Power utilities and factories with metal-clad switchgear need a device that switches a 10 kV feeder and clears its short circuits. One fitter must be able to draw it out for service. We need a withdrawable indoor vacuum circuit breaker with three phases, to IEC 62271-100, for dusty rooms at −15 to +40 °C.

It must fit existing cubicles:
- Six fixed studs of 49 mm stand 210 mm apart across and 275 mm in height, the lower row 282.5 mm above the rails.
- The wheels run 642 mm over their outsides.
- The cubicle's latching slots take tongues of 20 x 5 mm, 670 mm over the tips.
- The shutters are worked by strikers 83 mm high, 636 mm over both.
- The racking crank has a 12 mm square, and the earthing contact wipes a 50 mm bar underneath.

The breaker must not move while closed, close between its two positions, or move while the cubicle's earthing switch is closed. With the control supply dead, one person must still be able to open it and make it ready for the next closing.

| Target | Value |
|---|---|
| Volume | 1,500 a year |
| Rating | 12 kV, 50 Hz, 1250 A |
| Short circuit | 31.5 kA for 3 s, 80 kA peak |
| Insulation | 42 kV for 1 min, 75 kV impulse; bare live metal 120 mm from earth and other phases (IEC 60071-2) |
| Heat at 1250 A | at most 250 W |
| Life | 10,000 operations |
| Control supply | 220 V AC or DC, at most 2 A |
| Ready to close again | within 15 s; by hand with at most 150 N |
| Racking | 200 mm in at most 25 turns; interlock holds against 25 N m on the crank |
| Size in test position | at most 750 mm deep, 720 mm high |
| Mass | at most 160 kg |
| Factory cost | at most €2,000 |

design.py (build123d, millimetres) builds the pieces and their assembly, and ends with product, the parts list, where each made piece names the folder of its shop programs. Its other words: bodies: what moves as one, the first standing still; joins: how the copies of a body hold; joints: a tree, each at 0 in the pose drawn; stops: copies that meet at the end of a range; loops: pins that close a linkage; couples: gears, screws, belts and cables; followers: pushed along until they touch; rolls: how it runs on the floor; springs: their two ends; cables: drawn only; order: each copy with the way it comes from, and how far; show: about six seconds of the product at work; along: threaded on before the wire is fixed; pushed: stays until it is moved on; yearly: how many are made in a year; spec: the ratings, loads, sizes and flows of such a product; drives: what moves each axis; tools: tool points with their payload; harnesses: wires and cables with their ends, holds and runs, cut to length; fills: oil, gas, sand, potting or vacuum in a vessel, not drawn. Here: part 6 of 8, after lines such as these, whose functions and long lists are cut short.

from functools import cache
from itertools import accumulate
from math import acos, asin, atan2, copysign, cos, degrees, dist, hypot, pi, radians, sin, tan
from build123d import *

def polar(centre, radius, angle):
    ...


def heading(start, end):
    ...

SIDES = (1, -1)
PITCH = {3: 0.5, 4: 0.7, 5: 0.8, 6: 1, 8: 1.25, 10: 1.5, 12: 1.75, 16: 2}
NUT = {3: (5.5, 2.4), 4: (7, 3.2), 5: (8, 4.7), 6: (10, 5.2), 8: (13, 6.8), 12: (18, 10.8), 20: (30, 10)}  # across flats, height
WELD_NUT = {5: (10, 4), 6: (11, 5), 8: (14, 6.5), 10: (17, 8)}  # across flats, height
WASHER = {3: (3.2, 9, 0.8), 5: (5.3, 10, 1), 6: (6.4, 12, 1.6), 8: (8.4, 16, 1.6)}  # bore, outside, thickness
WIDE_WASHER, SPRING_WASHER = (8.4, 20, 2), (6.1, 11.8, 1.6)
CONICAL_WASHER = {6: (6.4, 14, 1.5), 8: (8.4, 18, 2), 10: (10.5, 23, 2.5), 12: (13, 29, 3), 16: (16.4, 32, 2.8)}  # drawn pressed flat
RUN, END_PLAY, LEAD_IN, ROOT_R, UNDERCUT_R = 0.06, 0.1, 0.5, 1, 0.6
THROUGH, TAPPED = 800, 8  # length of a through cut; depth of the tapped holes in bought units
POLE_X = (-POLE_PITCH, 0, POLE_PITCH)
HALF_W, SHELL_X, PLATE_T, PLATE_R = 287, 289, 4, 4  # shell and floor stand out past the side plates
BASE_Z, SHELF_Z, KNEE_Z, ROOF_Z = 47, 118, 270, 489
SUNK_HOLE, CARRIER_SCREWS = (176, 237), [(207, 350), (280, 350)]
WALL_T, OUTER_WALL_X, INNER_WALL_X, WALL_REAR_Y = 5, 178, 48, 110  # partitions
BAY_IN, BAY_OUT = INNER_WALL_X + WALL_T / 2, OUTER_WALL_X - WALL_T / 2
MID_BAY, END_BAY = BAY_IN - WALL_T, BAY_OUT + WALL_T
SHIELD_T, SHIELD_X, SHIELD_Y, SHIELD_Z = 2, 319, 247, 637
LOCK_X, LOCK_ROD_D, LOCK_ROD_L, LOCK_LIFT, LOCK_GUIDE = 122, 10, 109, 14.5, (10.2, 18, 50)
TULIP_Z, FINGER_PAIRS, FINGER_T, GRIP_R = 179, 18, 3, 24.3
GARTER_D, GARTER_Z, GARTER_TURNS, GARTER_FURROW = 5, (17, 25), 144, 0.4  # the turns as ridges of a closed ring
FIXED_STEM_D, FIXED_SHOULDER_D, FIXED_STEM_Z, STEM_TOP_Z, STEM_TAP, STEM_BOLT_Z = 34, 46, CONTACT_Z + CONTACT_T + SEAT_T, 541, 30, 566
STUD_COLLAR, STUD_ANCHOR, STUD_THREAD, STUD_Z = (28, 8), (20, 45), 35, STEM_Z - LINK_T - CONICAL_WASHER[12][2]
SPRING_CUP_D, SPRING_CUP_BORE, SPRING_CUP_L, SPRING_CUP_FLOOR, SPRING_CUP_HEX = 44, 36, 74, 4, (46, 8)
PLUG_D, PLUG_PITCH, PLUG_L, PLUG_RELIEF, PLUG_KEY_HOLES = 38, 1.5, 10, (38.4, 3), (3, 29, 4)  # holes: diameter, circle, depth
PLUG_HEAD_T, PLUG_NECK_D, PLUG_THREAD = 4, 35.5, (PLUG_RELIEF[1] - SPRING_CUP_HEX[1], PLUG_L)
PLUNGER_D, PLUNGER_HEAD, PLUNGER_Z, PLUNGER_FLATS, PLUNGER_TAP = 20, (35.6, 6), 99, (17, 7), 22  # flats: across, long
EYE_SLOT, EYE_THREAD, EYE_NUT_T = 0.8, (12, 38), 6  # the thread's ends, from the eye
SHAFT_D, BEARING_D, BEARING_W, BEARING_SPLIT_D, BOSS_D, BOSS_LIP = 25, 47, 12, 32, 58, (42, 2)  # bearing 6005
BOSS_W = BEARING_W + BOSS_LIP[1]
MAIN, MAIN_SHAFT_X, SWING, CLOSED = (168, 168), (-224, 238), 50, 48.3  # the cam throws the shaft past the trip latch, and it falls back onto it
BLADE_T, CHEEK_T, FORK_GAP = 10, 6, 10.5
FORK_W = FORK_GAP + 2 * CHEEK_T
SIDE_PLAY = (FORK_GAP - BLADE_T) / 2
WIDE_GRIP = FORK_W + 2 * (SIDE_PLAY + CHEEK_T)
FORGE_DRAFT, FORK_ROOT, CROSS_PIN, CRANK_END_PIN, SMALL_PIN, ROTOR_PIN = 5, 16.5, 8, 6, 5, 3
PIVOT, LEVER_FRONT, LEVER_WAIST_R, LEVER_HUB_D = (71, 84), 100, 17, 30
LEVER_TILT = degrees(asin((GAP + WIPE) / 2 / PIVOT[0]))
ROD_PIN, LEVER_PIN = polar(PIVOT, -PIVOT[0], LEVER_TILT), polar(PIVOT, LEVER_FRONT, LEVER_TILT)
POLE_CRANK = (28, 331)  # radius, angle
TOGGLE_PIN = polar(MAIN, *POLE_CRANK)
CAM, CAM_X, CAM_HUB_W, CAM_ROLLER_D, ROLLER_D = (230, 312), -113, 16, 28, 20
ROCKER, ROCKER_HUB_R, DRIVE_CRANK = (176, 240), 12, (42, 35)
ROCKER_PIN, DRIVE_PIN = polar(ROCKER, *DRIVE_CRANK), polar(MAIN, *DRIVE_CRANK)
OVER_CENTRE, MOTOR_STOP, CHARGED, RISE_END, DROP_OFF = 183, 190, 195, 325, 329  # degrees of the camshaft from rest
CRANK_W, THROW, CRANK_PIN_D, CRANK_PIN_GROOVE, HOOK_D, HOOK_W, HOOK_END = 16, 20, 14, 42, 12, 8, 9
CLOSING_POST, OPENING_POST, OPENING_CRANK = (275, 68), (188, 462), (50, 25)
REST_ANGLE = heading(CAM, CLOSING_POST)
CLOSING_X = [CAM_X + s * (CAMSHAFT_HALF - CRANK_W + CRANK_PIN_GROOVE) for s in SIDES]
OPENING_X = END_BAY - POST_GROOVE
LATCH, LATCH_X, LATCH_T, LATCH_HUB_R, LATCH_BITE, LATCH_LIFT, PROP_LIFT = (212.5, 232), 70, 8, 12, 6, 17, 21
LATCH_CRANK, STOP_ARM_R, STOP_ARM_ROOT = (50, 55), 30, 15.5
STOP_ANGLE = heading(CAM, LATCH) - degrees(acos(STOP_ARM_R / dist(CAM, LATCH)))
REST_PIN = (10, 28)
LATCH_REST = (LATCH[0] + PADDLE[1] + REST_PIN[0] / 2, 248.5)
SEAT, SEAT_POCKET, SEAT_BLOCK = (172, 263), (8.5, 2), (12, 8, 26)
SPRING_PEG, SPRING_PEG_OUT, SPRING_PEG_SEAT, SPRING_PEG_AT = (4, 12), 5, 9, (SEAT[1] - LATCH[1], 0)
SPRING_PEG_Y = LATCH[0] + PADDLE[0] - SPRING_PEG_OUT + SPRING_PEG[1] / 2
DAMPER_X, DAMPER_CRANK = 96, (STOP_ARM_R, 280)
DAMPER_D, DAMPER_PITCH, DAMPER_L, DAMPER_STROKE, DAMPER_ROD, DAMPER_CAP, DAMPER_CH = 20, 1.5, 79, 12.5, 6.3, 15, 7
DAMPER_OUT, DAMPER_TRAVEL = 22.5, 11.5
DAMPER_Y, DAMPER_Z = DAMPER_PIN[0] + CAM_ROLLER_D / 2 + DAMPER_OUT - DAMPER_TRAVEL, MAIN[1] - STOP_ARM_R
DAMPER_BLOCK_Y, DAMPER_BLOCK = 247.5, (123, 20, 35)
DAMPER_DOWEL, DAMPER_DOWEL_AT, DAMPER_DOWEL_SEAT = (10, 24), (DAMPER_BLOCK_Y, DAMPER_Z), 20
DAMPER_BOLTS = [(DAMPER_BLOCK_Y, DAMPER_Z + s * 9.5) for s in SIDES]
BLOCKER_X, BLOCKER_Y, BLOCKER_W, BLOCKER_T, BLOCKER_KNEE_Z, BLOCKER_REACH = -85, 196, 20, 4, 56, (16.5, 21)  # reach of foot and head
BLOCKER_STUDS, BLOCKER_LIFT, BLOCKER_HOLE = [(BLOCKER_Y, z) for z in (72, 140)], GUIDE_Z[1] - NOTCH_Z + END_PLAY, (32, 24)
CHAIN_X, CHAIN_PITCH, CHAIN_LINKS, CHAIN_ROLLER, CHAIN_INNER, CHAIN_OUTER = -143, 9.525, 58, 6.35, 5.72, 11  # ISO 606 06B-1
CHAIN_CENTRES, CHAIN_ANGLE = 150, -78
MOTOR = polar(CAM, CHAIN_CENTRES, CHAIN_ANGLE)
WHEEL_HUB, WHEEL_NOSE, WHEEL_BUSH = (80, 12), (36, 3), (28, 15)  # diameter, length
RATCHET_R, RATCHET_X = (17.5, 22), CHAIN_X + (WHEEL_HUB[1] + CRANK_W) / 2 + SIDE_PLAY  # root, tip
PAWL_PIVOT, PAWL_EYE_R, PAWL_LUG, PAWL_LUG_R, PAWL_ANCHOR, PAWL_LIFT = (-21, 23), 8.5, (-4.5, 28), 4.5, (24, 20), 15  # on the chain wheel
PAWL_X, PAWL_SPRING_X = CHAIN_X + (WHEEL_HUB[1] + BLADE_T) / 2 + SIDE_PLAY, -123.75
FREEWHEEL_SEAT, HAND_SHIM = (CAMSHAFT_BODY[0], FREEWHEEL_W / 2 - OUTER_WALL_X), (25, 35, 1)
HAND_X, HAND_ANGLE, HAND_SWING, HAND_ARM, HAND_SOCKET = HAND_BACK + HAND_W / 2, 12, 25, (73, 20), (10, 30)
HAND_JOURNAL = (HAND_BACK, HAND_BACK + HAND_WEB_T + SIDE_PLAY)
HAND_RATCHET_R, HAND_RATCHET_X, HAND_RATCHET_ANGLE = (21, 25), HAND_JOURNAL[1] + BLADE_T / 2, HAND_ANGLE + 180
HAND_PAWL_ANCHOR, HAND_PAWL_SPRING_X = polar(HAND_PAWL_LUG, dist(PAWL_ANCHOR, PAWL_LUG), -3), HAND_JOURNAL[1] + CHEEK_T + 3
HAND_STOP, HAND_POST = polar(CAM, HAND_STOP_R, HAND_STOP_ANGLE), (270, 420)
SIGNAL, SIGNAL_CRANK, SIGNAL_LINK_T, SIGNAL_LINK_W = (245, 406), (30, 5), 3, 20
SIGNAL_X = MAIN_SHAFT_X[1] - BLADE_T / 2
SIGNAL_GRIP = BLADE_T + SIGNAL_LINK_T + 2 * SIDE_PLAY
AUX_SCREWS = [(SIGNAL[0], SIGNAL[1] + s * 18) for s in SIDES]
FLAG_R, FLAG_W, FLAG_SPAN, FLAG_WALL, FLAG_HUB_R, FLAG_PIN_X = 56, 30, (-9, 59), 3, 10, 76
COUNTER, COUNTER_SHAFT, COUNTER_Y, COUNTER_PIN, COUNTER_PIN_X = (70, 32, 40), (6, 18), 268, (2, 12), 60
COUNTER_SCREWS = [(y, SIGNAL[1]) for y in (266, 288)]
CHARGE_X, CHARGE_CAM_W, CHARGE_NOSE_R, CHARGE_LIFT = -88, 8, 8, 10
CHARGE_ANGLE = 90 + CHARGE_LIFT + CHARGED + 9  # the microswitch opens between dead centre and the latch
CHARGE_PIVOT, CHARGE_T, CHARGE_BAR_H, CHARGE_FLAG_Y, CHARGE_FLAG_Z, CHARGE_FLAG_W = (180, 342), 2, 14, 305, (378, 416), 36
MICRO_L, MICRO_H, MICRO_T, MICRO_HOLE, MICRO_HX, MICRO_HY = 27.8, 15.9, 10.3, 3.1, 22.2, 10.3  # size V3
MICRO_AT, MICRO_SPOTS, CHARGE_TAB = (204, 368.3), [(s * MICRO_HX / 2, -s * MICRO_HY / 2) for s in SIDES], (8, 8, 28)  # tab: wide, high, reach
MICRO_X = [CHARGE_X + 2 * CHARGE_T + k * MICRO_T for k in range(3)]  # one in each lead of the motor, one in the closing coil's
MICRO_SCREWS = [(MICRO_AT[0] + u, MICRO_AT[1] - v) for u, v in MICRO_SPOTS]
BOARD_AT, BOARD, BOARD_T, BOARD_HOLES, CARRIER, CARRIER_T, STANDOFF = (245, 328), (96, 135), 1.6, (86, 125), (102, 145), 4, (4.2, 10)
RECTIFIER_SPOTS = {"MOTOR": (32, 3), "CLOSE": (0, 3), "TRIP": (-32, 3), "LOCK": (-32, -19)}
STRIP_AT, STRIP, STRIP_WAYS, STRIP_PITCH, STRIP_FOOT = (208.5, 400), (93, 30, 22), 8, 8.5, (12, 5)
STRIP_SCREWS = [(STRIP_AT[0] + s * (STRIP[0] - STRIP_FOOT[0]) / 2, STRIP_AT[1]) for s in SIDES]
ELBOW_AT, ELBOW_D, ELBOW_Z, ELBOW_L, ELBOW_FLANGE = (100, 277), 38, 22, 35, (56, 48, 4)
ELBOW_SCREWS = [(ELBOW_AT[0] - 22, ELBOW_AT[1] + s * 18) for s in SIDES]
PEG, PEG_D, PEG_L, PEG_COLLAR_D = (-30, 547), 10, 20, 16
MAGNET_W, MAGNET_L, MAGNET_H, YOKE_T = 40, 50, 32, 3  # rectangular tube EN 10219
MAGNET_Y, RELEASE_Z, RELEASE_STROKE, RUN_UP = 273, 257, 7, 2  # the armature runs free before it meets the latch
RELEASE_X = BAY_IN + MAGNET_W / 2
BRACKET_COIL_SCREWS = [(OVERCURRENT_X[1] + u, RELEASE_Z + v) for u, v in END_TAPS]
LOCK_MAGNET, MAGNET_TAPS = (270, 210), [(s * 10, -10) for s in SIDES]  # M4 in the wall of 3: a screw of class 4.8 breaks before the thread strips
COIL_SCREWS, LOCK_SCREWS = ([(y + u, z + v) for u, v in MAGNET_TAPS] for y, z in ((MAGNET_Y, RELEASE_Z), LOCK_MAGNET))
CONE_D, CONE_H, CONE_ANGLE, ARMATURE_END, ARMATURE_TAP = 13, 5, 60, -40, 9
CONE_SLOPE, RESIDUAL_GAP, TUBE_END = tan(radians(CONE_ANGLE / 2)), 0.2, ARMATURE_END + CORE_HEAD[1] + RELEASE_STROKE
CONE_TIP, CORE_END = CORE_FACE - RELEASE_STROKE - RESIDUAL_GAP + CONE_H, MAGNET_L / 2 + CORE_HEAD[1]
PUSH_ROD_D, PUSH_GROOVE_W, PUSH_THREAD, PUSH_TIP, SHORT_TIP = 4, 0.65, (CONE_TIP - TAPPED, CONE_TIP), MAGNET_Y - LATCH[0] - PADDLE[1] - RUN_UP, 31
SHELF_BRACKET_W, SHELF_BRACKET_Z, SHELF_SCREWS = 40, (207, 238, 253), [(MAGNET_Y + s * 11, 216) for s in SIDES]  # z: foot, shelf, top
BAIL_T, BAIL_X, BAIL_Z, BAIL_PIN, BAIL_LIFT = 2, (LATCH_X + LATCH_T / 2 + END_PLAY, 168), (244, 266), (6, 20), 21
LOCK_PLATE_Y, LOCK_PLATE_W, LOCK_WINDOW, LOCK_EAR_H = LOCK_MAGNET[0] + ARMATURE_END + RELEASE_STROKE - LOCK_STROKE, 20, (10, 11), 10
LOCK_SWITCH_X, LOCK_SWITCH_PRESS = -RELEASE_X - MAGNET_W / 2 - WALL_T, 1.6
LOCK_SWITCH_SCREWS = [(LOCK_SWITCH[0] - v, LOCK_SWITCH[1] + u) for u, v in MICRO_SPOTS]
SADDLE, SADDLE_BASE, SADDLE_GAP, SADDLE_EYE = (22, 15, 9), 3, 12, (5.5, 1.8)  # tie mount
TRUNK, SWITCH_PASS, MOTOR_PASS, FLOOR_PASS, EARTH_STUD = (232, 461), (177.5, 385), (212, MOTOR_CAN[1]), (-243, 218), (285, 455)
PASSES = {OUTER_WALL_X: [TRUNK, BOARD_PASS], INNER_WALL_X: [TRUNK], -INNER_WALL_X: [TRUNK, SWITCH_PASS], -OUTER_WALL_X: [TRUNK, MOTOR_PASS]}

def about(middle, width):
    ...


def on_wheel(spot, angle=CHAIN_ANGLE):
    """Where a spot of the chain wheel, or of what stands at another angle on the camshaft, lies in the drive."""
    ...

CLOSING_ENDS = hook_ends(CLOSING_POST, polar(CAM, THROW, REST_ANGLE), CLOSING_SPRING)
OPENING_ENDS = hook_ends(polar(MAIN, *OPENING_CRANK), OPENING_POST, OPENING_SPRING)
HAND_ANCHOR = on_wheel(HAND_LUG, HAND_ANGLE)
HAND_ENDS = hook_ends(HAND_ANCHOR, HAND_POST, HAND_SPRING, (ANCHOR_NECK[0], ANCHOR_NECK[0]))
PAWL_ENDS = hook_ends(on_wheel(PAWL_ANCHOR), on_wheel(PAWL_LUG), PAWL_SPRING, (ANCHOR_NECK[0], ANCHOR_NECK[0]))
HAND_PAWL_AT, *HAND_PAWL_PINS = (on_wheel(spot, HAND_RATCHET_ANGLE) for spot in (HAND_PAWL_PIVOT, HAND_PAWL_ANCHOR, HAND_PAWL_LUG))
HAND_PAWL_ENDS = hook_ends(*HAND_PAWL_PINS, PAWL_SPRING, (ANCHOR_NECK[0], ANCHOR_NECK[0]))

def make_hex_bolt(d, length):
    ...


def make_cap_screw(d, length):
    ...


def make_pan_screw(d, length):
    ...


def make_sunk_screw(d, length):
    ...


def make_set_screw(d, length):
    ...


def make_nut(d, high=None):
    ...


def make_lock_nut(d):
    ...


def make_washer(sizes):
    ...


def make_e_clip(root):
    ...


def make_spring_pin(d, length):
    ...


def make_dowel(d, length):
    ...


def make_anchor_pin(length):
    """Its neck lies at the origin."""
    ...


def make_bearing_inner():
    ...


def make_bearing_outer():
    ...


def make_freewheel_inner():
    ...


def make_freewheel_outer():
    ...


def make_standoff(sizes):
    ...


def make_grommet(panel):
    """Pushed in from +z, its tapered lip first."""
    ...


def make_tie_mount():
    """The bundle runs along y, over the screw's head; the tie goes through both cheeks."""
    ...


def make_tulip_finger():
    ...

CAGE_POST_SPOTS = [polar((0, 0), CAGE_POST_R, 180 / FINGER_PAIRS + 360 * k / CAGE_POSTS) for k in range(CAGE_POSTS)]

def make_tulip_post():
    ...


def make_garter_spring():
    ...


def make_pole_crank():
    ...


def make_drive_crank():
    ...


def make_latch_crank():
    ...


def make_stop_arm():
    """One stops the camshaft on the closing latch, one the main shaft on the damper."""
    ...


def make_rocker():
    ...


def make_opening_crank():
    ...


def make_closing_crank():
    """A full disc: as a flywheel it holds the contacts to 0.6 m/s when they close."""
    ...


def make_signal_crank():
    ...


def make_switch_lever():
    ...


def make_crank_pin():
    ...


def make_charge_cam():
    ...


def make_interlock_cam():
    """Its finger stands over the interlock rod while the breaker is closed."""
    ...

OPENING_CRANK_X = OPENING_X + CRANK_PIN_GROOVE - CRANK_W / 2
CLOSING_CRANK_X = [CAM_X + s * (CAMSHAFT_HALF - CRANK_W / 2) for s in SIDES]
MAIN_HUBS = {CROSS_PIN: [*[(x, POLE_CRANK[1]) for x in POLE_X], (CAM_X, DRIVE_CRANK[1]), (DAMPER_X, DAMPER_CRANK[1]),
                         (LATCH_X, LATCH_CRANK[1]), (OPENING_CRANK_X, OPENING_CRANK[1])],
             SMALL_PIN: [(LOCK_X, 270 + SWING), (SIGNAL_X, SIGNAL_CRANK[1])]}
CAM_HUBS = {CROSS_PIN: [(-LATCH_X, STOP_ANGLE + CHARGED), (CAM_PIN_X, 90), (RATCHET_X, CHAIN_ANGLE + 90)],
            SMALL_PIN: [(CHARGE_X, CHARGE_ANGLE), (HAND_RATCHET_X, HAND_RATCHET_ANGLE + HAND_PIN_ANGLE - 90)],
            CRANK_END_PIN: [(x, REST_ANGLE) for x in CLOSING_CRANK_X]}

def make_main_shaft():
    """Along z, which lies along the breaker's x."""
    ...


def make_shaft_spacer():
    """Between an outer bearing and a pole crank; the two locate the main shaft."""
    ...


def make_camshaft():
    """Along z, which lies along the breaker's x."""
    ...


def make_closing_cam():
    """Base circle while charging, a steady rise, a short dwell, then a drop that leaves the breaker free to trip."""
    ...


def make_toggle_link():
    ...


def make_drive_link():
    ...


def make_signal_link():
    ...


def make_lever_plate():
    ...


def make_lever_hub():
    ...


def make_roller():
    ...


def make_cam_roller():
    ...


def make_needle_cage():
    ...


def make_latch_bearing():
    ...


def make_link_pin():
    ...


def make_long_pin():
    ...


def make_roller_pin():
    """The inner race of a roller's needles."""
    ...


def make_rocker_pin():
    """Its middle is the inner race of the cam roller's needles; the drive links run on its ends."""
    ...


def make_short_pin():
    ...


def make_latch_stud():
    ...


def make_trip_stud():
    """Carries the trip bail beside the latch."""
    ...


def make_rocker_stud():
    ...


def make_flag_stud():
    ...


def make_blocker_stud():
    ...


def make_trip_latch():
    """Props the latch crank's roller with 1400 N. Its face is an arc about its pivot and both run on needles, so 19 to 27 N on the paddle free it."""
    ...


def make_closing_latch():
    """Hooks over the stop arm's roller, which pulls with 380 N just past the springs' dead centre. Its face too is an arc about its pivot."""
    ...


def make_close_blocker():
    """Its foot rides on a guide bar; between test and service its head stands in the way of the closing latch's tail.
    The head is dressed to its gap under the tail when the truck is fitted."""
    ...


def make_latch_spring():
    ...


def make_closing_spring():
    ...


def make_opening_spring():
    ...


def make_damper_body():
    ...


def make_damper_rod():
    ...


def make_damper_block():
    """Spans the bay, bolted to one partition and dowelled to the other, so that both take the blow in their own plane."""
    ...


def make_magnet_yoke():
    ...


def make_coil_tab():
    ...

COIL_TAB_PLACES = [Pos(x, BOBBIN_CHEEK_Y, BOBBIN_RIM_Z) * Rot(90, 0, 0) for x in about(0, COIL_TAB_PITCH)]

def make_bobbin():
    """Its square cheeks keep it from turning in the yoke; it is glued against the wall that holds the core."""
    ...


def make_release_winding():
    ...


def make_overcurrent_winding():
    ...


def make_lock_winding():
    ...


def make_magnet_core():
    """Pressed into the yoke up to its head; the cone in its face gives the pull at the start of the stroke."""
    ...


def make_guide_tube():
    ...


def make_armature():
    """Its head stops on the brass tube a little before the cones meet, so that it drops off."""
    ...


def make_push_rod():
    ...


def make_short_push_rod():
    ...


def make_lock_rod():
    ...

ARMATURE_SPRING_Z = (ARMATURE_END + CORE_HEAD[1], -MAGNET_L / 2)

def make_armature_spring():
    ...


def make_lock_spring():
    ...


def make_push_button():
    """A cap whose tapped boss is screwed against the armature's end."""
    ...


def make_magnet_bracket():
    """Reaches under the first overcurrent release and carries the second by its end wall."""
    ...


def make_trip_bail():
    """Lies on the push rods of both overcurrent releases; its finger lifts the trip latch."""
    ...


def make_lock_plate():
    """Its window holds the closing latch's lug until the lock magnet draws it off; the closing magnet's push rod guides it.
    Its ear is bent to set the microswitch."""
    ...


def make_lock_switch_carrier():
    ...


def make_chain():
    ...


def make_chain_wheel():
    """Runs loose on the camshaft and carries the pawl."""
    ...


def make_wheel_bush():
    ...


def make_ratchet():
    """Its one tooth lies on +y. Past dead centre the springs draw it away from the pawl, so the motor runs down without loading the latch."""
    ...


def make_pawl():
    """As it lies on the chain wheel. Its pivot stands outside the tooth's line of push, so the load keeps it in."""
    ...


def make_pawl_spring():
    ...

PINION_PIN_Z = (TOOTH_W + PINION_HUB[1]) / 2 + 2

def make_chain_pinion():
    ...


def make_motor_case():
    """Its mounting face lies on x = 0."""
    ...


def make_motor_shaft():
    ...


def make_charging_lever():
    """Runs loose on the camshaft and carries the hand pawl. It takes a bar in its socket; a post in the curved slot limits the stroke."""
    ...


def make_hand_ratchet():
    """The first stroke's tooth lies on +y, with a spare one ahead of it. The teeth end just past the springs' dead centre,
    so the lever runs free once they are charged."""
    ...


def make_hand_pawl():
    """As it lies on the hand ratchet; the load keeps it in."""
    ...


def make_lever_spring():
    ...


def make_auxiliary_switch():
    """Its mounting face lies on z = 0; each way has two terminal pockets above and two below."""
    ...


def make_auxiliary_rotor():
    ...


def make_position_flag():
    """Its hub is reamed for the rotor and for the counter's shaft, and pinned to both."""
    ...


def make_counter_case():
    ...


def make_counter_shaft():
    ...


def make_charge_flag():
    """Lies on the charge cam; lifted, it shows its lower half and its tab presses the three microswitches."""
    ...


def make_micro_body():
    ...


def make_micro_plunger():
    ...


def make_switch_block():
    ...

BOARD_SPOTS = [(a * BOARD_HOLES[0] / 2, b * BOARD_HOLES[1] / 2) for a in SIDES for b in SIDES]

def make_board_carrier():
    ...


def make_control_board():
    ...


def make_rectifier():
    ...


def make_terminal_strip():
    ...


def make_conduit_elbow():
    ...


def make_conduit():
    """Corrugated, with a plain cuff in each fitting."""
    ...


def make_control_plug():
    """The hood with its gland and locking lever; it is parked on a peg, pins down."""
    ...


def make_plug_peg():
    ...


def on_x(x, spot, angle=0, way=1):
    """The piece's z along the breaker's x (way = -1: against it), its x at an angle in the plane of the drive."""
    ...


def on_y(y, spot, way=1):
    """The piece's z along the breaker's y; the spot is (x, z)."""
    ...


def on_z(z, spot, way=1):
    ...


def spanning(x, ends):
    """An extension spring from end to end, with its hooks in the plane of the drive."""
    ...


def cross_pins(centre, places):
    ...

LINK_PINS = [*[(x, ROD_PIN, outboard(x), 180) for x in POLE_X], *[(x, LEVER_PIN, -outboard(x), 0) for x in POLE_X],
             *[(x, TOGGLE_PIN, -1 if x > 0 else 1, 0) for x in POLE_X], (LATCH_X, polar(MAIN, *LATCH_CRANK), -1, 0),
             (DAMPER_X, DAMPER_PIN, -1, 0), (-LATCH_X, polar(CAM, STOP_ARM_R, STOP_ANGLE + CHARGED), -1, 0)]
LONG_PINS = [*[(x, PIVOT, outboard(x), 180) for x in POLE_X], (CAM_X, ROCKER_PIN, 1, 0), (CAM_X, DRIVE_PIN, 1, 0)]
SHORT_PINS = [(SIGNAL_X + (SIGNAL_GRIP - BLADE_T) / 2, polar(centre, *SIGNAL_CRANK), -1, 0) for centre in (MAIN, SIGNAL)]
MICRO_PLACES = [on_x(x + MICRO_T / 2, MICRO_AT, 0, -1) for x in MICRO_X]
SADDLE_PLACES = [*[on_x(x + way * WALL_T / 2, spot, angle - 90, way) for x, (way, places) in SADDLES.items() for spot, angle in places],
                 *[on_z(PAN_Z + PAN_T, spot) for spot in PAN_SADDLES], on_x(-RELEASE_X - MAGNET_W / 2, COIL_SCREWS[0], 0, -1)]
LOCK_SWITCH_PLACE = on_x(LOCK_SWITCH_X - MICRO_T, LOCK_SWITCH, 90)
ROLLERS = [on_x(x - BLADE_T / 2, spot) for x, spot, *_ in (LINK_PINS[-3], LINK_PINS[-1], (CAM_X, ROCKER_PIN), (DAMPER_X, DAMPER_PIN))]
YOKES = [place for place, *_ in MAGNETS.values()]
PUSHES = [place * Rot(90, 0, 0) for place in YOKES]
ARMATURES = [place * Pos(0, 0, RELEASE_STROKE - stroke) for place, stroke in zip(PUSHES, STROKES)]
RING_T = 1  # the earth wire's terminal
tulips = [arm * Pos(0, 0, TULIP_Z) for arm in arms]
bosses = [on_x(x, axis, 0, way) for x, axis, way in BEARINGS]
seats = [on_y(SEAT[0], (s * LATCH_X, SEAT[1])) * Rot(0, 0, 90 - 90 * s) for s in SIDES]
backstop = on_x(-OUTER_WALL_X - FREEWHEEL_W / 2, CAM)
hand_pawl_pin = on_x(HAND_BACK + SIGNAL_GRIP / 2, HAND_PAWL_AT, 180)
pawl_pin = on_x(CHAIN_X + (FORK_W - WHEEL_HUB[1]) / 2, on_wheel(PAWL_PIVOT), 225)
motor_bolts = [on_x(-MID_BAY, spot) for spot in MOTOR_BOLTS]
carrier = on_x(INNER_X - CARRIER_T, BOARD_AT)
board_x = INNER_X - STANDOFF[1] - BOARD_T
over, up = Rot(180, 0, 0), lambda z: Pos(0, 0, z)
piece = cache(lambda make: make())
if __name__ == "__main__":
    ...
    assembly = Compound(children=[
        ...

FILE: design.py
        *[place * Pos(*spot) * piece(make_tulip_post) for place in tulips for spot in CAGE_POST_SPOTS],  # Tulip post
        *[place * Rot(0, 0, 360 * k / FINGER_PAIRS) * Pos(0, s * FINGER_T / 2, 0) * Rot(90, 0, 0) * piece(make_tulip_finger) for place in tulips for k in range(FINGER_PAIRS) for s in SIDES],  # Tulip finger
        *[place * up(s * z) * piece(make_garter_spring) for place in tulips for s in SIDES for z in GARTER_Z],  # Garter spring
        # main shaft and pole linkage
        *[place * up(BOSS_W / 2 - BEARING_W) * piece(make_bearing_outer) for place in bosses],  # Bearing outer ring
        *[place * up(BOSS_W / 2 - BEARING_W) * piece(make_bearing_inner) for place in bosses],  # Bearing inner ring
        on_x(0, MAIN) * make_main_shaft(),  # Main shaft-1
        *[on_x(s * (OUTER_WALL_X + BOSS_W / 2), MAIN, 0, s) * piece(make_shaft_spacer) for s in SIDES],  # Shaft spacer
        *[on_x(x, MAIN, POLE_CRANK[1]) * piece(make_pole_crank) for x in POLE_X],  # Pole crank
        on_x(CAM_X, MAIN, DRIVE_CRANK[1]) * make_drive_crank(),  # Drive crank-1
        on_x(DAMPER_X, MAIN, DAMPER_CRANK[1]) * piece(make_stop_arm),  # Stop arm-2
        on_x(LATCH_X, MAIN, LATCH_CRANK[1]) * make_latch_crank(),  # Latch crank-1
        on_x(OPENING_CRANK_X, MAIN, OPENING_CRANK[1]) * make_opening_crank(),  # Opening crank-1
        on_x(LOCK_X, MAIN, 270 + SWING) * make_interlock_cam(),  # Interlock cam-1
        on_x(SIGNAL_X, MAIN, SIGNAL_CRANK[1]) * make_signal_crank(),  # Signal crank-1
        *[on_x(x, TOGGLE_PIN, heading(TOGGLE_PIN, LEVER_PIN)) * piece(make_toggle_link) for x in POLE_X],  # Toggle link
        *[on_x(x + s * (FORK_GAP + CHEEK_T) / 2, PIVOT, LEVER_TILT) * piece(make_lever_plate) for x in POLE_X for s in SIDES],  # Lever plate
        *[on_x(x - FORK_GAP / 2, PIVOT) * piece(make_lever_hub) for x in POLE_X],  # Lever hub
        *[on_x(x, spot, 0, way) * piece(make_link_pin) for x, spot, way, _ in LINK_PINS[:-3]],  # Link pin
        *[on_x(x, spot, 0, way) * piece(make_roller_pin) for x, spot, way, _ in LINK_PINS[-3:]],  # Roller pin
        *[on_x(x, spot, 0, way) * piece(make_long_pin) for x, spot, way, _ in LONG_PINS if spot != ROCKER_PIN],  # Long pin
        on_x(CAM_X, ROCKER_PIN) * make_rocker_pin(),  # Rocker pin-1
        *[on_x(x, spot, 0, way) * piece(make_short_pin) for x, spot, way, _ in SHORT_PINS],  # Short pin
        *[on_x(x, spot, angle + 180, way) * up(grip / 2 + END_PLAY) * make_e_clip(8) for pins, grip in ((LINK_PINS, FORK_W), (LONG_PINS, WIDE_GRIP), (SHORT_PINS, SIGNAL_GRIP)) for x, spot, way, angle in pins],  # Pin clip
        *[place * piece(make_roller) for place in ROLLERS[:2]],  # Roller
        spanning(OPENING_X, OPENING_ENDS) * make_opening_spring(),  # Opening spring-1
        Pos(BAY_IN, DAMPER_BLOCK_Y, DAMPER_Z) * make_damper_block(),  # Damper block-1
        on_x(END_BAY, DAMPER_DOWEL_AT, 0, -1) * make_dowel(*DAMPER_DOWEL),  # Damper dowel-1
        *[on_x(MID_BAY, spot, 0, -1) * make_washer(CONICAL_WASHER[8]) for spot in DAMPER_BOLTS],  # Damper washer
        *[on_x(MID_BAY - CONICAL_WASHER[8][2], spot, 0, -1) * make_cap_screw(8, 20) for spot in DAMPER_BOLTS],  # Damper bolt
        on_y(DAMPER_Y, (DAMPER_X, DAMPER_Z), -1) * make_damper_body(),  # Damper body-1
        on_y(DAMPER_Y, (DAMPER_X, DAMPER_Z), -1) * up(-DAMPER_TRAVEL) * make_damper_rod(),  # Damper rod-1
        on_y(DAMPER_BLOCK_Y + DAMPER_BLOCK[1] / 2, (DAMPER_X, DAMPER_Z)) * make_nut(20),  # Damper nut-1
        # camshaft, rocker and latches
        on_x(0, CAM) * make_camshaft(),  # Camshaft-1
        on_x(CAM_X, CAM) * make_closing_cam(),  # Closing cam-1
        on_x(-LATCH_X, CAM, STOP_ANGLE + CHARGED) * piece(make_stop_arm),  # Stop arm-1
        on_x(CHARGE_X, CAM, CHARGE_ANGLE) * make_charge_cam(),  # Charge cam-1
        *[on_x(x, CAM, REST_ANGLE) * piece(make_closing_crank) for x in CLOSING_CRANK_X],  # Closing crank
        *[on_x(x - s * CRANK_PIN_GROOVE, polar(CAM, THROW, REST_ANGLE), 0, s) * piece(make_crank_pin) for x, s in zip(CLOSING_X, SIDES)],  # Crank pin
        on_x(OPENING_X + CRANK_PIN_GROOVE, polar(MAIN, *OPENING_CRANK), 0, -1) * piece(make_crank_pin),  # Crank pin-3
        *[spanning(x, CLOSING_ENDS) * piece(make_closing_spring) for x in CLOSING_X],  # Closing spring
        *[place * make_spring_pin(8, 40) for place in cross_pins(MAIN, MAIN_HUBS[CROSS_PIN]) + cross_pins(CAM, CAM_HUBS[CROSS_PIN][:2])],  # Cross pin
        *[place * make_spring_pin(5, 35) for place in cross_pins(MAIN, MAIN_HUBS[SMALL_PIN]) + cross_pins(CAM, CAM_HUBS[SMALL_PIN])],  # Small cross pin
        *[place * make_spring_pin(6, 40) for place in cross_pins(CAM, CAM_HUBS[CRANK_END_PIN])],  # Crank cross pin
        on_x(CAM_X, ROCKER, DRIVE_CRANK[1]) * make_rocker(),  # Rocker-1
        *[place * piece(make_cam_roller) for place in ROLLERS[2:]],  # Cam roller
        *[place * piece(make_needle_cage) for place in ROLLERS],  # Needle cage
        *[on_x(CAM_X + s * (WIDE_GRIP - CHEEK_T) / 2, DRIVE_PIN, heading(MAIN, ROCKER)) * piece(make_drive_link) for s in SIDES],  # Drive link
        on_x(-BAY_IN, ROCKER, 0, -1) * make_rocker_stud(),  # Rocker stud-1
        on_x(-BAY_IN, LATCH, 0, -1) * make_latch_stud(),  # Latch stud-1
        on_x(BAY_IN, LATCH) * make_trip_stud(),  # Trip stud-1
        *[on_x(s * MID_BAY, spot, 0, -s) * make_lock_nut(12) for s, spot in ((1, LATCH), (-1, LATCH), (-1, ROCKER))],  # Stud nut
        on_x(BAIL_X[0] + BAIL_T + END_PLAY, LATCH, 135) * make_e_clip(9),  # Stud clip-1
        on_x(-LATCH_X - LATCH_T / 2 - END_PLAY, LATCH, 180, -1) * make_e_clip(9),  # Stud clip-2
        on_x(CAM_X - FORK_W / 2 - END_PLAY, ROCKER, 270, -1) * make_e_clip(9),  # Stud clip-3
        on_x(LATCH_X, LATCH) * make_trip_latch(),  # Trip latch-1
        on_x(-LATCH_X, LATCH) * make_closing_latch(),  # Closing latch-1
        *[on_x(s * LATCH_X - LATCH_T / 2, LATCH) * piece(make_latch_bearing) for s in SIDES],  # Latch bearing
        *[on_x(s * MID_BAY, LATCH_REST, 0, s) * make_dowel(*REST_PIN) for s in SIDES],  # Latch rest pin
        *[on_y(SPRING_PEG_Y, (s * LATCH_X, SEAT[1])) * make_spring_pin(*SPRING_PEG) for s in SIDES],  # Latch peg
        *[place * piece(make_latch_spring) for place in seats],  # Latch spring
        # releases
        *[place * piece(make_magnet_yoke) for place in YOKES],  # Magnet yoke
        *[place * piece(make_bobbin) for place in YOKES],  # Bobbin
        *[place * spot * piece(make_coil_tab) for place in YOKES for spot in COIL_TAB_PLACES],  # Coil tab
        *[place * piece(make_release_winding) for place in YOKES[:2]],  # Release winding
        *[place * piece(make_overcurrent_winding) for place in YOKES[2:4]],  # Overcurrent winding
        YOKES[4] * make_lock_winding(),  # Lock winding-1
        *[place * piece(make_magnet_core) for place in PUSHES],  # Magnet core
        *[place * up(TUBE_END) * piece(make_guide_tube) for place in PUSHES],  # Guide tube
        *[place * piece(make_armature) for place in ARMATURES],  # Armature
        *[place * up(ARMATURE_SPRING_Z[0]) * piece(make_armature_spring) for place in ARMATURES[:4]],  # Armature spring
        ARMATURES[4] * up(ARMATURE_SPRING_Z[0]) * make_lock_spring(),  # Lock spring-1
        *[place * piece(make_push_rod) for place in PUSHES[:2]],  # Push rod
        *[place * piece(make_short_push_rod) for place in PUSHES[2:4]],  # Short push rod
        ARMATURES[4] * make_lock_rod(),  # Lock rod-1
        *[place * up(CORE_END) * Rot(0, 0, -90) * make_e_clip(3.2) for place in PUSHES],  # Push rod clip
        *[place * up(ARMATURE_END - TAPPED) * over * make_set_screw(4, 16) for place in PUSHES[:2]],  # Button screw
        PUSHES[0] * up(ARMATURE_END) * over * piece(make_push_button),  # Trip button-1
        PUSHES[1] * up(ARMATURE_END) * over * piece(make_push_button),  # Close button-1
        *[on_x(x, spot, 0, way) * make_pan_screw(4, 8) for x, way, spots in ((MID_BAY, -1, COIL_SCREWS), (-MID_BAY, 1, COIL_SCREWS + LOCK_SCREWS), (END_BAY, 1, COIL_SCREWS)) for spot in spots],  # Coil screw
        make_magnet_bracket(),  # Magnet bracket-1
        *[on_y(MAGNET_Y + MAGNET_L / 2 + PLATE_T, spot) * make_pan_screw(4, 8) for spot in BRACKET_COIL_SCREWS],  # Coil screw
        *[on_x(BAY_OUT - PLATE_T, spot, 0, -1) * make_pan_screw(5, 10) for spot in SHELF_SCREWS],  # Magnet bracket screw
        make_trip_bail(),  # Trip bail-1
        on_x(END_BAY, LATCH, 0, -1) * make_dowel(*BAIL_PIN),  # Bail pin-1
        make_lock_plate(),  # Lock plate-1
        on_y(LOCK_PLATE_Y - BAIL_T, (-RELEASE_X, LOCK_MAGNET[1]), -1) * make_pan_screw(4, 8),  # Lock screw-1
        Pos(LOCK_SWITCH_X, 0, 0) * make_lock_switch_carrier(),  # Lock switch carrier-1
        *[on_x(LOCK_SWITCH_X, spot, 0, -1) * make_sunk_screw(4, 8) for spot in LOCK_SCREWS],  # Sunk coil screw
        *[on_x(LOCK_SWITCH_X - MICRO_T, spot, 0, -1) * make_pan_screw(3, 14) for spot in LOCK_SWITCH_SCREWS],  # Lock switch screw
        # charging
        backstop * make_freewheel_inner(),  # Freewheel inner ring-1
        backstop * make_freewheel_outer(),  # Freewheel outer ring-1
        on_x(CHAIN_X, CAM, CHAIN_ANGLE) * make_chain_wheel(),  # Chain wheel-1
        on_x(CHAIN_X + WHEEL_HUB[1] / 2, CAM, 0, -1) * make_wheel_bush(),  # Wheel bush-1
        on_x(RATCHET_X, CAM, CHAIN_ANGLE) * make_ratchet(),  # Ratchet-1
        cross_pins(CAM, CAM_HUBS[CROSS_PIN])[2] * make_spring_pin(8, 32),  # Ratchet pin-1
        on_x(PAWL_X, CAM, CHAIN_ANGLE) * make_pawl(),  # Pawl-1
        pawl_pin * piece(make_link_pin),  # Link pin-10
        pawl_pin * up(FORK_W / 2 + END_PLAY) * make_e_clip(8),  # Pin clip-20
        spanning(PAWL_SPRING_X, PAWL_ENDS) * piece(make_pawl_spring),  # Pawl spring-1
        on_x(CHAIN_X, CAM, CHAIN_ANGLE) * make_chain(),  # Chain-1
        on_x(CHAIN_X, MOTOR, CHAIN_ANGLE) * make_chain_pinion(),  # Chain pinion-1
        cross_pins(MOTOR, [(CHAIN_X + PINION_PIN_Z, CHAIN_ANGLE)])[0] * make_spring_pin(5, 28),  # Pinion pin-1
        Pos(-BAY_IN, 0, 0) * make_motor_case(),  # Motor case-1
        on_x(CHAIN_X, MOTOR, CHAIN_ANGLE) * make_motor_shaft(),  # Motor shaft-1
        *[place * up(WASHER[6][2] + SPRING_WASHER[2]) * make_cap_screw(6, 20) for place in motor_bolts],  # Motor bolt
        on_x(HAND_X, CAM, HAND_ANGLE) * make_charging_lever(),  # Charging lever-1
        *[on_x(x, spot) * make_anchor_pin(10) for x, spot in ((HAND_X, HAND_ANCHOR), (PAWL_SPRING_X, on_wheel(PAWL_LUG)))],  # Short anchor pin
        *[on_x(x, spot) * make_anchor_pin(20) for x, spot in ((HAND_X, HAND_POST), (PAWL_SPRING_X, on_wheel(PAWL_ANCHOR)))],  # Long anchor pin
        spanning(HAND_X, HAND_ENDS) * make_lever_spring(),  # Lever spring-1
        on_x(FREEWHEEL_SEAT[1], CAM) * make_washer(HAND_SHIM),  # Lever shim-1
        on_x(HAND_RATCHET_X, CAM, HAND_RATCHET_ANGLE) * make_hand_ratchet(),  # Hand ratchet-1
        on_x(HAND_JOURNAL[1] + CHEEK_T / 2, CAM, HAND_RATCHET_ANGLE) * make_hand_pawl(),  # Hand pawl-1
        hand_pawl_pin * piece(make_short_pin),  # Short pin-3
        hand_pawl_pin * up(SIGNAL_GRIP / 2 + END_PLAY) * make_e_clip(8),  # Pin clip-21
        on_x(HAND_PAWL_SPRING_X, HAND_PAWL_PINS[0]) * make_anchor_pin(20),  # Long anchor pin-3
        on_x(HAND_PAWL_SPRING_X, HAND_PAWL_PINS[1]) * make_anchor_pin(10),  # Short anchor pin-3
        spanning(HAND_PAWL_SPRING_X, HAND_PAWL_ENDS) * piece(make_pawl_spring),  # Pawl spring-2
        # signals and control
        on_x(MAIN_SHAFT_X[1] + SIDE_PLAY + SIGNAL_LINK_T / 2, SHORT_PINS[0][1], heading(MAIN, SIGNAL)) * make_signal_link(),  # Signal link-1
        on_x(SIGNAL_X, SIGNAL, SIGNAL_CRANK[1]) * make_switch_lever(),  # Switch lever-1
        on_x(BAY_OUT, SIGNAL) * make_auxiliary_switch(),  # Auxiliary switch-1
        on_x(0, SIGNAL) * make_auxiliary_rotor(),  # Auxiliary rotor-1
        *[on_x(END_BAY, spot) * make_pan_screw(4, 10) for spot in AUX_SCREWS],  # Auxiliary screw
        on_x(LATCH_X, SIGNAL) * make_position_flag(),  # Position flag-1
        *[place * make_spring_pin(3, 20) for place in cross_pins(SIGNAL, [(FLAG_PIN_X, 0), (SIGNAL_X, SIGNAL_CRANK[1])])],  # Rotor pin
        on_x(MID_BAY, SIGNAL) * make_counter_case(),  # Counter case-1
        on_x(MID_BAY, SIGNAL) * make_counter_shaft(),  # Counter shaft-1

        cross_pins(SIGNAL, [(COUNTER_PIN_X, 0)])[0] * make_spring_pin(*COUNTER_PIN),  # Counter pin-1
        *[on_x(BAY_IN, spot) * make_pan_screw(4, 10) for spot in COUNTER_SCREWS],  # Counter screw
        Pos(CHARGE_X, 0, 0) * make_charge_flag(),  # Charge flag-1
        Pos(BLOCKER_X, 0, 0) * make_close_blocker(),  # Close blocker-1
        on_x(-BAY_IN, CHARGE_PIVOT, 0, -1) * make_flag_stud(),  # Flag stud-1
        *[on_x(-BAY_IN, spot, 0, -1) * piece(make_blocker_stud) for spot in BLOCKER_STUDS],  # Blocker stud
        *[on_x(-MID_BAY, spot, 90) * make_lock_nut(8) for spot in (CHARGE_PIVOT, *BLOCKER_STUDS)],  # Lock nut M8
        on_x(CHARGE_X - CHARGE_T / 2 - END_PLAY, CHARGE_PIVOT, 270, -1) * make_e_clip(8),  # Flag clip-1
        *[on_x(BLOCKER_X - BLOCKER_T / 2 - END_PLAY, spot, 180, -1) * make_e_clip(8) for spot in BLOCKER_STUDS],  # Flag clip
        *[place * piece(make_micro_body) for place in (*MICRO_PLACES, LOCK_SWITCH_PLACE)],  # Microswitch body
        *[place * piece(make_micro_plunger) for place in (*MICRO_PLACES, LOCK_SWITCH_PLACE)],  # Microswitch plunger
        on_x(-BAY_IN, MICRO_AT, 0, -1) * make_switch_block(),  # Switch block-1
        *[on_x(MICRO_X[0] - MICRO_T / 2, spot, 0, -1) * make_cap_screw(3, 50) for spot in MICRO_SCREWS],  # Microswitch screw
        *[on_x(-MID_BAY, spot) * make_washer(WASHER[3]) for spot in MICRO_SCREWS],  # Washer M3
        *[on_x(WASHER[3][2] - MID_BAY, spot) * make_lock_nut(3) for spot in MICRO_SCREWS],  # Lock nut M3
        carrier * make_board_carrier(),  # Board carrier-1
        *[on_x(HALF_W, spot) * make_sunk_screw(4, 8) for spot in CARRIER_SCREWS],  # Carrier screw
        *[carrier * Pos(*spot, CARRIER_T) * over * make_standoff(STANDOFF) for spot in BOARD_SPOTS],  # Standoff
        on_x(board_x + BOARD_T, BOARD_AT, 180, -1) * make_control_board(),  # Control board-1
        *[on_x(board_x, BOARD_AT, 180, -1) * Pos(*spot) * piece(make_rectifier) for spot in RECTIFIER_SPOTS.values()],  # Rectifier
        *[on_x(board_x, BOARD_AT, 0, -1) * Pos(*spot) * make_pan_screw(3, 6) for spot in BOARD_SPOTS],  # Board screw
        on_x(-END_BAY, STRIP_AT, 0, -1) * make_terminal_strip(),  # Terminal strip-1
        *[on_x(-END_BAY - STRIP_FOOT[1], spot, 0, -1) * make_pan_screw(4, 10) for spot in STRIP_SCREWS],  # Strip screw
        on_z(ROOF_Z, ELBOW_AT) * make_conduit_elbow(),  # Conduit elbow-1
        *[on_z(ROOF_Z + ELBOW_FLANGE[2], spot) * make_pan_screw(4, 10) for spot in ELBOW_SCREWS],  # Elbow screw
        make_conduit(),  # Conduit-1
        make_control_plug(),  # Control plug-1
        on_y(SHIELD_Y, PEG) * make_plug_peg(),  # Plug peg-1
        # what carries the wiring
        *[on_x(x, spot) * make_grommet(WALL_T) for x, spots in PASSES.items() for spot in spots],  # Grommet
        on_z(BASE_Z + PLATE_T / 2, FLOOR_PASS) * make_grommet(PLATE_T),  # Floor grommet-1
        *[place * piece(make_tie_mount) for place in SADDLE_PLACES],  # Tie mount
        *[place * up(SADDLE_BASE) * make_pan_screw(4, 8) for place in SADDLE_PLACES[:-3]],  # Tie mount screw
        *[place * up(SADDLE_BASE) * make_pan_screw(4, 6) for place in SADDLE_PLACES[-3:]],  # Short mount screw
        on_x(BAY_OUT, EARTH_STUD, 0, -1) * make_hex_bolt(5, 16),  # Earth stud-1
        on_x(END_BAY + RING_T, EARTH_STUD) * make_lock_nut(5),  # Lock nut M5-1
    ])


# ================================================================ product
PAINT, ZINC, BLACK, SILVER, STAINLESS = "#b9c2c8 paint", "zinc steel", "blackened steel", "silver", "stainless steel"
RESIN, SLEEVE = "#8e2408 plastic", "#c2440f plastic"
S235, S355, DC01, C45 = "mild steel S235", "structural steel S355", "steel DC01", "steel C45"
CASE_STEEL, FREE_STEEL = "case-hardening steel 16MnCr5", "free-cutting steel 11SMnPb30"
POLES, ARMS = range(1, 4), range(1, 7)
X, Y, Z, CLOCKWISE = (1, 0, 0), (0, 1, 0), (0, 0, 1), (-1, 0, 0)


def made(material, finish, *names, **more):
    return {name: {"folder": name.lower().replace(" ", "_"), "material": material, "finish": finish, **more} for name in names}


def bought(what, *names, **more):
    return {name: {"bought": what, **more} for name in names}


def copies(name, first, last=None):
    """Copies first to last of a piece; one number is their count."""
    return [f"{name}-{k}" for k in (range(first, last + 1) if last else range(1, first + 1))]


def share(name, each, k):
    """The copies that belong to pole, arm or side k."""
    return copies(name, each * (k - 1) + 1, each * k)


def thread(d, start, end, male=False, pitch=None):
    return {"male": male, "d": d, "pitch": pitch or PITCH[d], "from": start, "to": end}


def axial_thread(d, z0, z1, male=False, pitch=None):
    return [thread(d, (0, 0, z0), (0, 0, z1), male, pitch)]


def spring_pins(size, *names):
    return bought(f"slotted spring pin ISO 8752 {size}, heavy duty", *names, material="spring steel", finish=BLACK)


def nuts(kind, d, sizes, name, material, finish):
    return bought(f"{kind} M{d}", name, material=material, finish=finish, threads=axial_thread(d, 0, sizes[d][1]))


def weld_nuts(d, name):
    return nuts("hexagon weld nut DIN 929", d, WELD_NUT, name, S235, PAINT)


MOTOR_UNIT = "flat spur gear motor 220 V DC 70 W, 15 rpm, 20 N m, shaft 16 mm"
DAMPER_UNIT = "industrial shock absorber M20 x 1.5, stroke 12.5, 41 N m"
AUX_UNIT = "rotary auxiliary switch 8 make 8 break, 250 V 10 A"
MICRO_UNIT = "snap-action microswitch V3, plunger, 16 A 250 V, tabs 4.8"
POSITION_UNIT = "lever microswitch V3, roller lever 25 mm, 16 A 250 V"
COUNTER_UNIT = "mechanical stroke counter, 5 digits, cross-drilled shaft 6 mm"
FREEWHEEL_UNIT = "sprag freewheel with ball bearing 25 x 52 x 15, 85 N m"

PIECES = {
    **made(S235, PAINT, "Housing shell", "Housing floor", "Control side plate", "Drive side plate", "Bearing boss", "Backstop boss", "Lever cheek",
           "Shelf web", "Spring post", "Spring seat", "Cover post", "Earthing boss", "Rod guide", "Housing foot"),
    **made(S355, PAINT, "Switch partition", "Trip partition", "Motor partition", "Chain partition", "Lever stop"),
    **made(DC01, PAINT, "Control side wing", "Drive side wing", "Top plate", "Front cover", "Cover tab"),
    **made(S235, ZINC, "Harness bridge", "Control side bracket", "Drive side bracket", "Screw boss", "Door finger", "Handle", "Signal link",
           "Board carrier", "Tongue lock", "Switch ramp", "Close blocker", "Shaft spacer"),
    **made(S355, ZINC, "Truck pan", "Truck rib", "Truck gusset", "Shaft lug", "Crossbeam", "Beam rib", "Locking bar", "Guide bar", "Latch tongue",
           "Tongue catch", "Earthing slide", "Slide lug", "Earthing stop"),
    **made(S235, ZINC, "Damper block", threads=[thread(DAMPER_D, *[(DAMPER_X - BAY_IN, y, 0) for y in about(0, DAMPER_BLOCK[1])], pitch=DAMPER_PITCH)]),
    **made(S355, ZINC, "Toggle link", "Lever plate", "Lever hub", "Drive link"),
    **made(C45, ZINC, "Wheel", "Racking screw", "Pole crank", "Drive crank", "Latch crank", "Opening crank", "Closing crank", "Signal crank",
           "Switch lever", "Stop arm", "Rocker", "Interlock cam", "Charge cam", "Charging lever", "Rocker stud", "Latch stud"),
    **made(C45, ZINC, "Plunger", threads=axial_thread(12, 0, PLUNGER_TAP)),
    **made(C45, ZINC, "Rod eye", threads=axial_thread(12, *EYE_THREAD, True)),
    **made(C45, BLACK, "Main shaft", "Camshaft", "Chain wheel", "Chain pinion", "Ratchet", "Pawl", "Hand ratchet", "Hand pawl"),
    **made("alloy steel 42CrMo4", BLACK, "Crank pin", "Short pin", "Interlock flap"),
    **made(CASE_STEEL, BLACK, "Closing cam", "Trip latch", "Closing latch", "Roller", "Cam roller", "Link pin", "Long pin", "Roller pin", "Rocker pin"),
    **made(CASE_STEEL, ZINC, "Wheel axle"),
    **made(FREE_STEEL, ZINC, "Screw collar", "Interlock shaft", "Interlock rod", "Flag stud", "Blocker stud", "Plug peg"),
    **made("bronze CuSn12", "bronze", "Racking nut"),
    **made("spring steel", BLACK, "Closing spring", "Opening spring", "Contact spring", "Latch spring", "Tongue spring", "Lever spring",
           "Tongue lock spring", "Pawl spring"),
    **made("cast epoxy", RESIN, "Pole body"),
    **made("silicone HTV", SLEEVE, "Arm sleeve"),
    **made("silicone", "grey rubber", "Cushion"),
    **made("brass C360", "brass", "Foot insert"),
    **made("ceramic Al2O3", "white", "Envelope"),
    **made("stainless steel 304", STAINLESS, "End cap", "Bellows shield", "Tulip ring", "Tulip post"),
    **made("stainless steel 316L", STAINLESS, "Bellows"),
    **made("copper-chromium contact", "copper", "Contact", "Moving contact"),
    **made("copper OFHC", "copper", "Fixed stem"),
    **made("copper OFHC", "copper", "Moving stem", threads=axial_thread(12, 0, STEM_TAP)),
    **made("copper ETP", "tin", "Earthing bar"),
    **made("copper ETP", SILVER, "Upper terminal", "Lower terminal", "Contact arm", "Tulip finger"),
    **made("PA6", "black plastic", "Stem guide"),
    **made("cast epoxy", "#a8321e plastic", "Insulating rod"),
    **made(C45, ZINC, "Rod stud", threads=axial_thread(12, 0, STUD_THREAD, True)),
    **made(C45, ZINC, "Spring cup", threads=axial_thread(PLUG_D, -SPRING_CUP_HEX[1], PLUG_L, pitch=PLUG_PITCH)),
    **made(C45, ZINC, "Spring plug", threads=axial_thread(PLUG_D, *PLUG_THREAD, True, PLUG_PITCH)),
    **made("ABS V0", "red plastic", "Trip button", folder="push_button"),
    **made("ABS V0", "green plastic", "Close button", folder="push_button"),
    **made("ABS V0", "green plastic", "Position flag"),
    **made(DC01, "yellow paint", "Charge flag"),
    **made("phenolic laminate", "brown plastic", "Switch block"),
    **made("acrylic", "clear", "Window pane"),
    **made("FR4", "green", "Control board"),
    **made(S235, ZINC, "Magnet yoke", "Magnet bracket", "Trip bail", "Lock plate", "Lock switch carrier"),
    **made(FREE_STEEL, ZINC, "Magnet core", "Armature"),
    **made(C45, ZINC, "Trip stud"),
    **made("brass C260", "brass", "Guide tube"),
    **made("brass C260", "tin", "Coil tab"),
    **made("PBT-GF30 V0", "black plastic", "Bobbin"),
    **made("copper winding", "copper", "Release winding", "Overcurrent winding", "Lock winding"),
    **made("stainless steel 304", STAINLESS, "Push rod", "Short push rod", "Lock rod", threads=axial_thread(PUSH_ROD_D, *PUSH_THREAD, True)),
    **made("stainless steel 304", STAINLESS, "Armature spring", "Lock spring", "End shield"),
    **made("copper OFHC", "copper", "Contact seat", "Moving contact seat", "Vapour shield"),
    **made("ABS V0", "#5c666e plastic", "Fascia"),
    **made("aluminium 5052-H32", "aluminium", "Rating plate"),
    **bought("getter ring 51 x 57 x 0.3, zirconium alloy on steel strip", "Getter", material="steel", finish="grey steel"),
    **bought("ISO4017 M5x12", "Roof bolt"), **bought("ISO4017 M6x16", "Wing bolt", "Shield bolt"),
    **bought("ISO4762 M3x50", "Microswitch screw"), **bought("ISO4762 M4x10", "Bonding screw"), **bought("ISO4762 M6x12", "Racking nut screw", "Handle screw"),
    **bought("ISO4762 M6x20", "Motor bolt"), **bought("ISO4762 M8x20", "Damper bolt"), **bought("ISO4762 M8x25", "Link bolt"),
    **bought("ISO4762 M10x20", "Truck bolt", "Pole bolt"), **bought("ISO4762 M12x50", "Stem bolt"), **bought("ISO4762 M16x40", "Arm bolt"),
    **bought("ISO7045 M3x6", "Board screw"), **bought("ISO7045 M3x25", "Position switch screw"), **bought("STANDOFF M3x6", "Switch standoff"),
    **bought("ISO7045 M4x10", "Auxiliary screw", "Counter screw", "Strip screw", "Elbow screw", "Ramp screw"),
    **bought("ISO10642 M6x16", "Earthing bar screw"), **bought("ISO7045 M5x14", "Flap screw"),
    **bought("TAPPING 3x8", "Fascia screw"), **bought("ISO7045 M6x10", "Cover screw"), **bought("ISO7045 M8x20", "Bracket screw", "Bridge screw"),
    **bought("ISO10642 M4x8", "Carrier screw", "Sunk coil screw"), **bought("STANDOFF M3x10", "Standoff"), **bought("ISO4026 M4x16", "Button screw"),
    **bought("ISO7045 M3x14", "Lock switch screw"), **bought("ISO7045 M5x10", "Magnet bracket screw"), **bought("DIN6799 3.2", "Push rod clip"),
    **bought("ISO4032 M6", "Nut M6"), **bought("ISO4032 M8", "Nut M8"), **bought("ISO4035 M20x1.5", "Damper nut"), **bought("ISO4035 M12", "Rod eye nut"),
    **bought("ISO7040 M5", "Lock nut M5"), **bought("ISO7040 M8", "Lock nut M8", "Axle nut"), **bought("ISO7040 M12", "Stud nut"),
    **nuts("lock nut DIN 985", 3, NUT, "Lock nut M3", "steel", ZINC), **nuts("lock nut DIN 985", 4, NUT, "Lock nut M4", "steel", ZINC),
    **weld_nuts(5, "Roof weld nut"), **weld_nuts(6, "Side weld nut"), **weld_nuts(8, "Bracket weld nut"), **weld_nuts(10, "Weld nut"),
    **bought("ISO7089 M5", "Washer M5"), **bought("ISO7089 M6", "Washer M6"), **bought("ISO7089 M8", "Washer M8"),
    **bought("plain washer 3.2 x 9 x 0.8", "Washer M3", material="steel", finish=ZINC),
    **bought("plain washer 8.4 x 20 x 2", "Wide washer", material="steel", finish=ZINC),
    **bought("spring lock washer M6, DIN 127 B, 6.1 x 11.8 x 1.6", "Spring washer", material="spring steel", finish=ZINC),
    **bought("conical spring washer DIN 6796 6", "Earthing bar washer", material="spring steel", finish=ZINC),
    **bought("conical spring washer DIN 6796 12", "Stem washer", material="spring steel", finish=ZINC),
    **bought("shim ring DIN 988, 25 x 35 x 1", "Lever shim", material="steel", finish="bright steel"),
    **bought("conical spring washer DIN 6796 8", "Link washer", "Damper washer", material="spring steel", finish=ZINC),
    **bought("conical spring washer DIN 6796 10", "Pole washer", "Truck washer", material="spring steel", finish=ZINC),
    **bought("conical spring washer NF E 25-511, 16.4 x 32 x 2.8", "Arm washer", material="spring steel", finish=ZINC),
    **bought("spacer ring 8.4 x 18 x 6", "Bracket spacer", material="steel", finish=ZINC),
    **bought("hardened washer 8.4 x 22 x 3", "Wheel spacer", material="hardened steel", finish=ZINC),
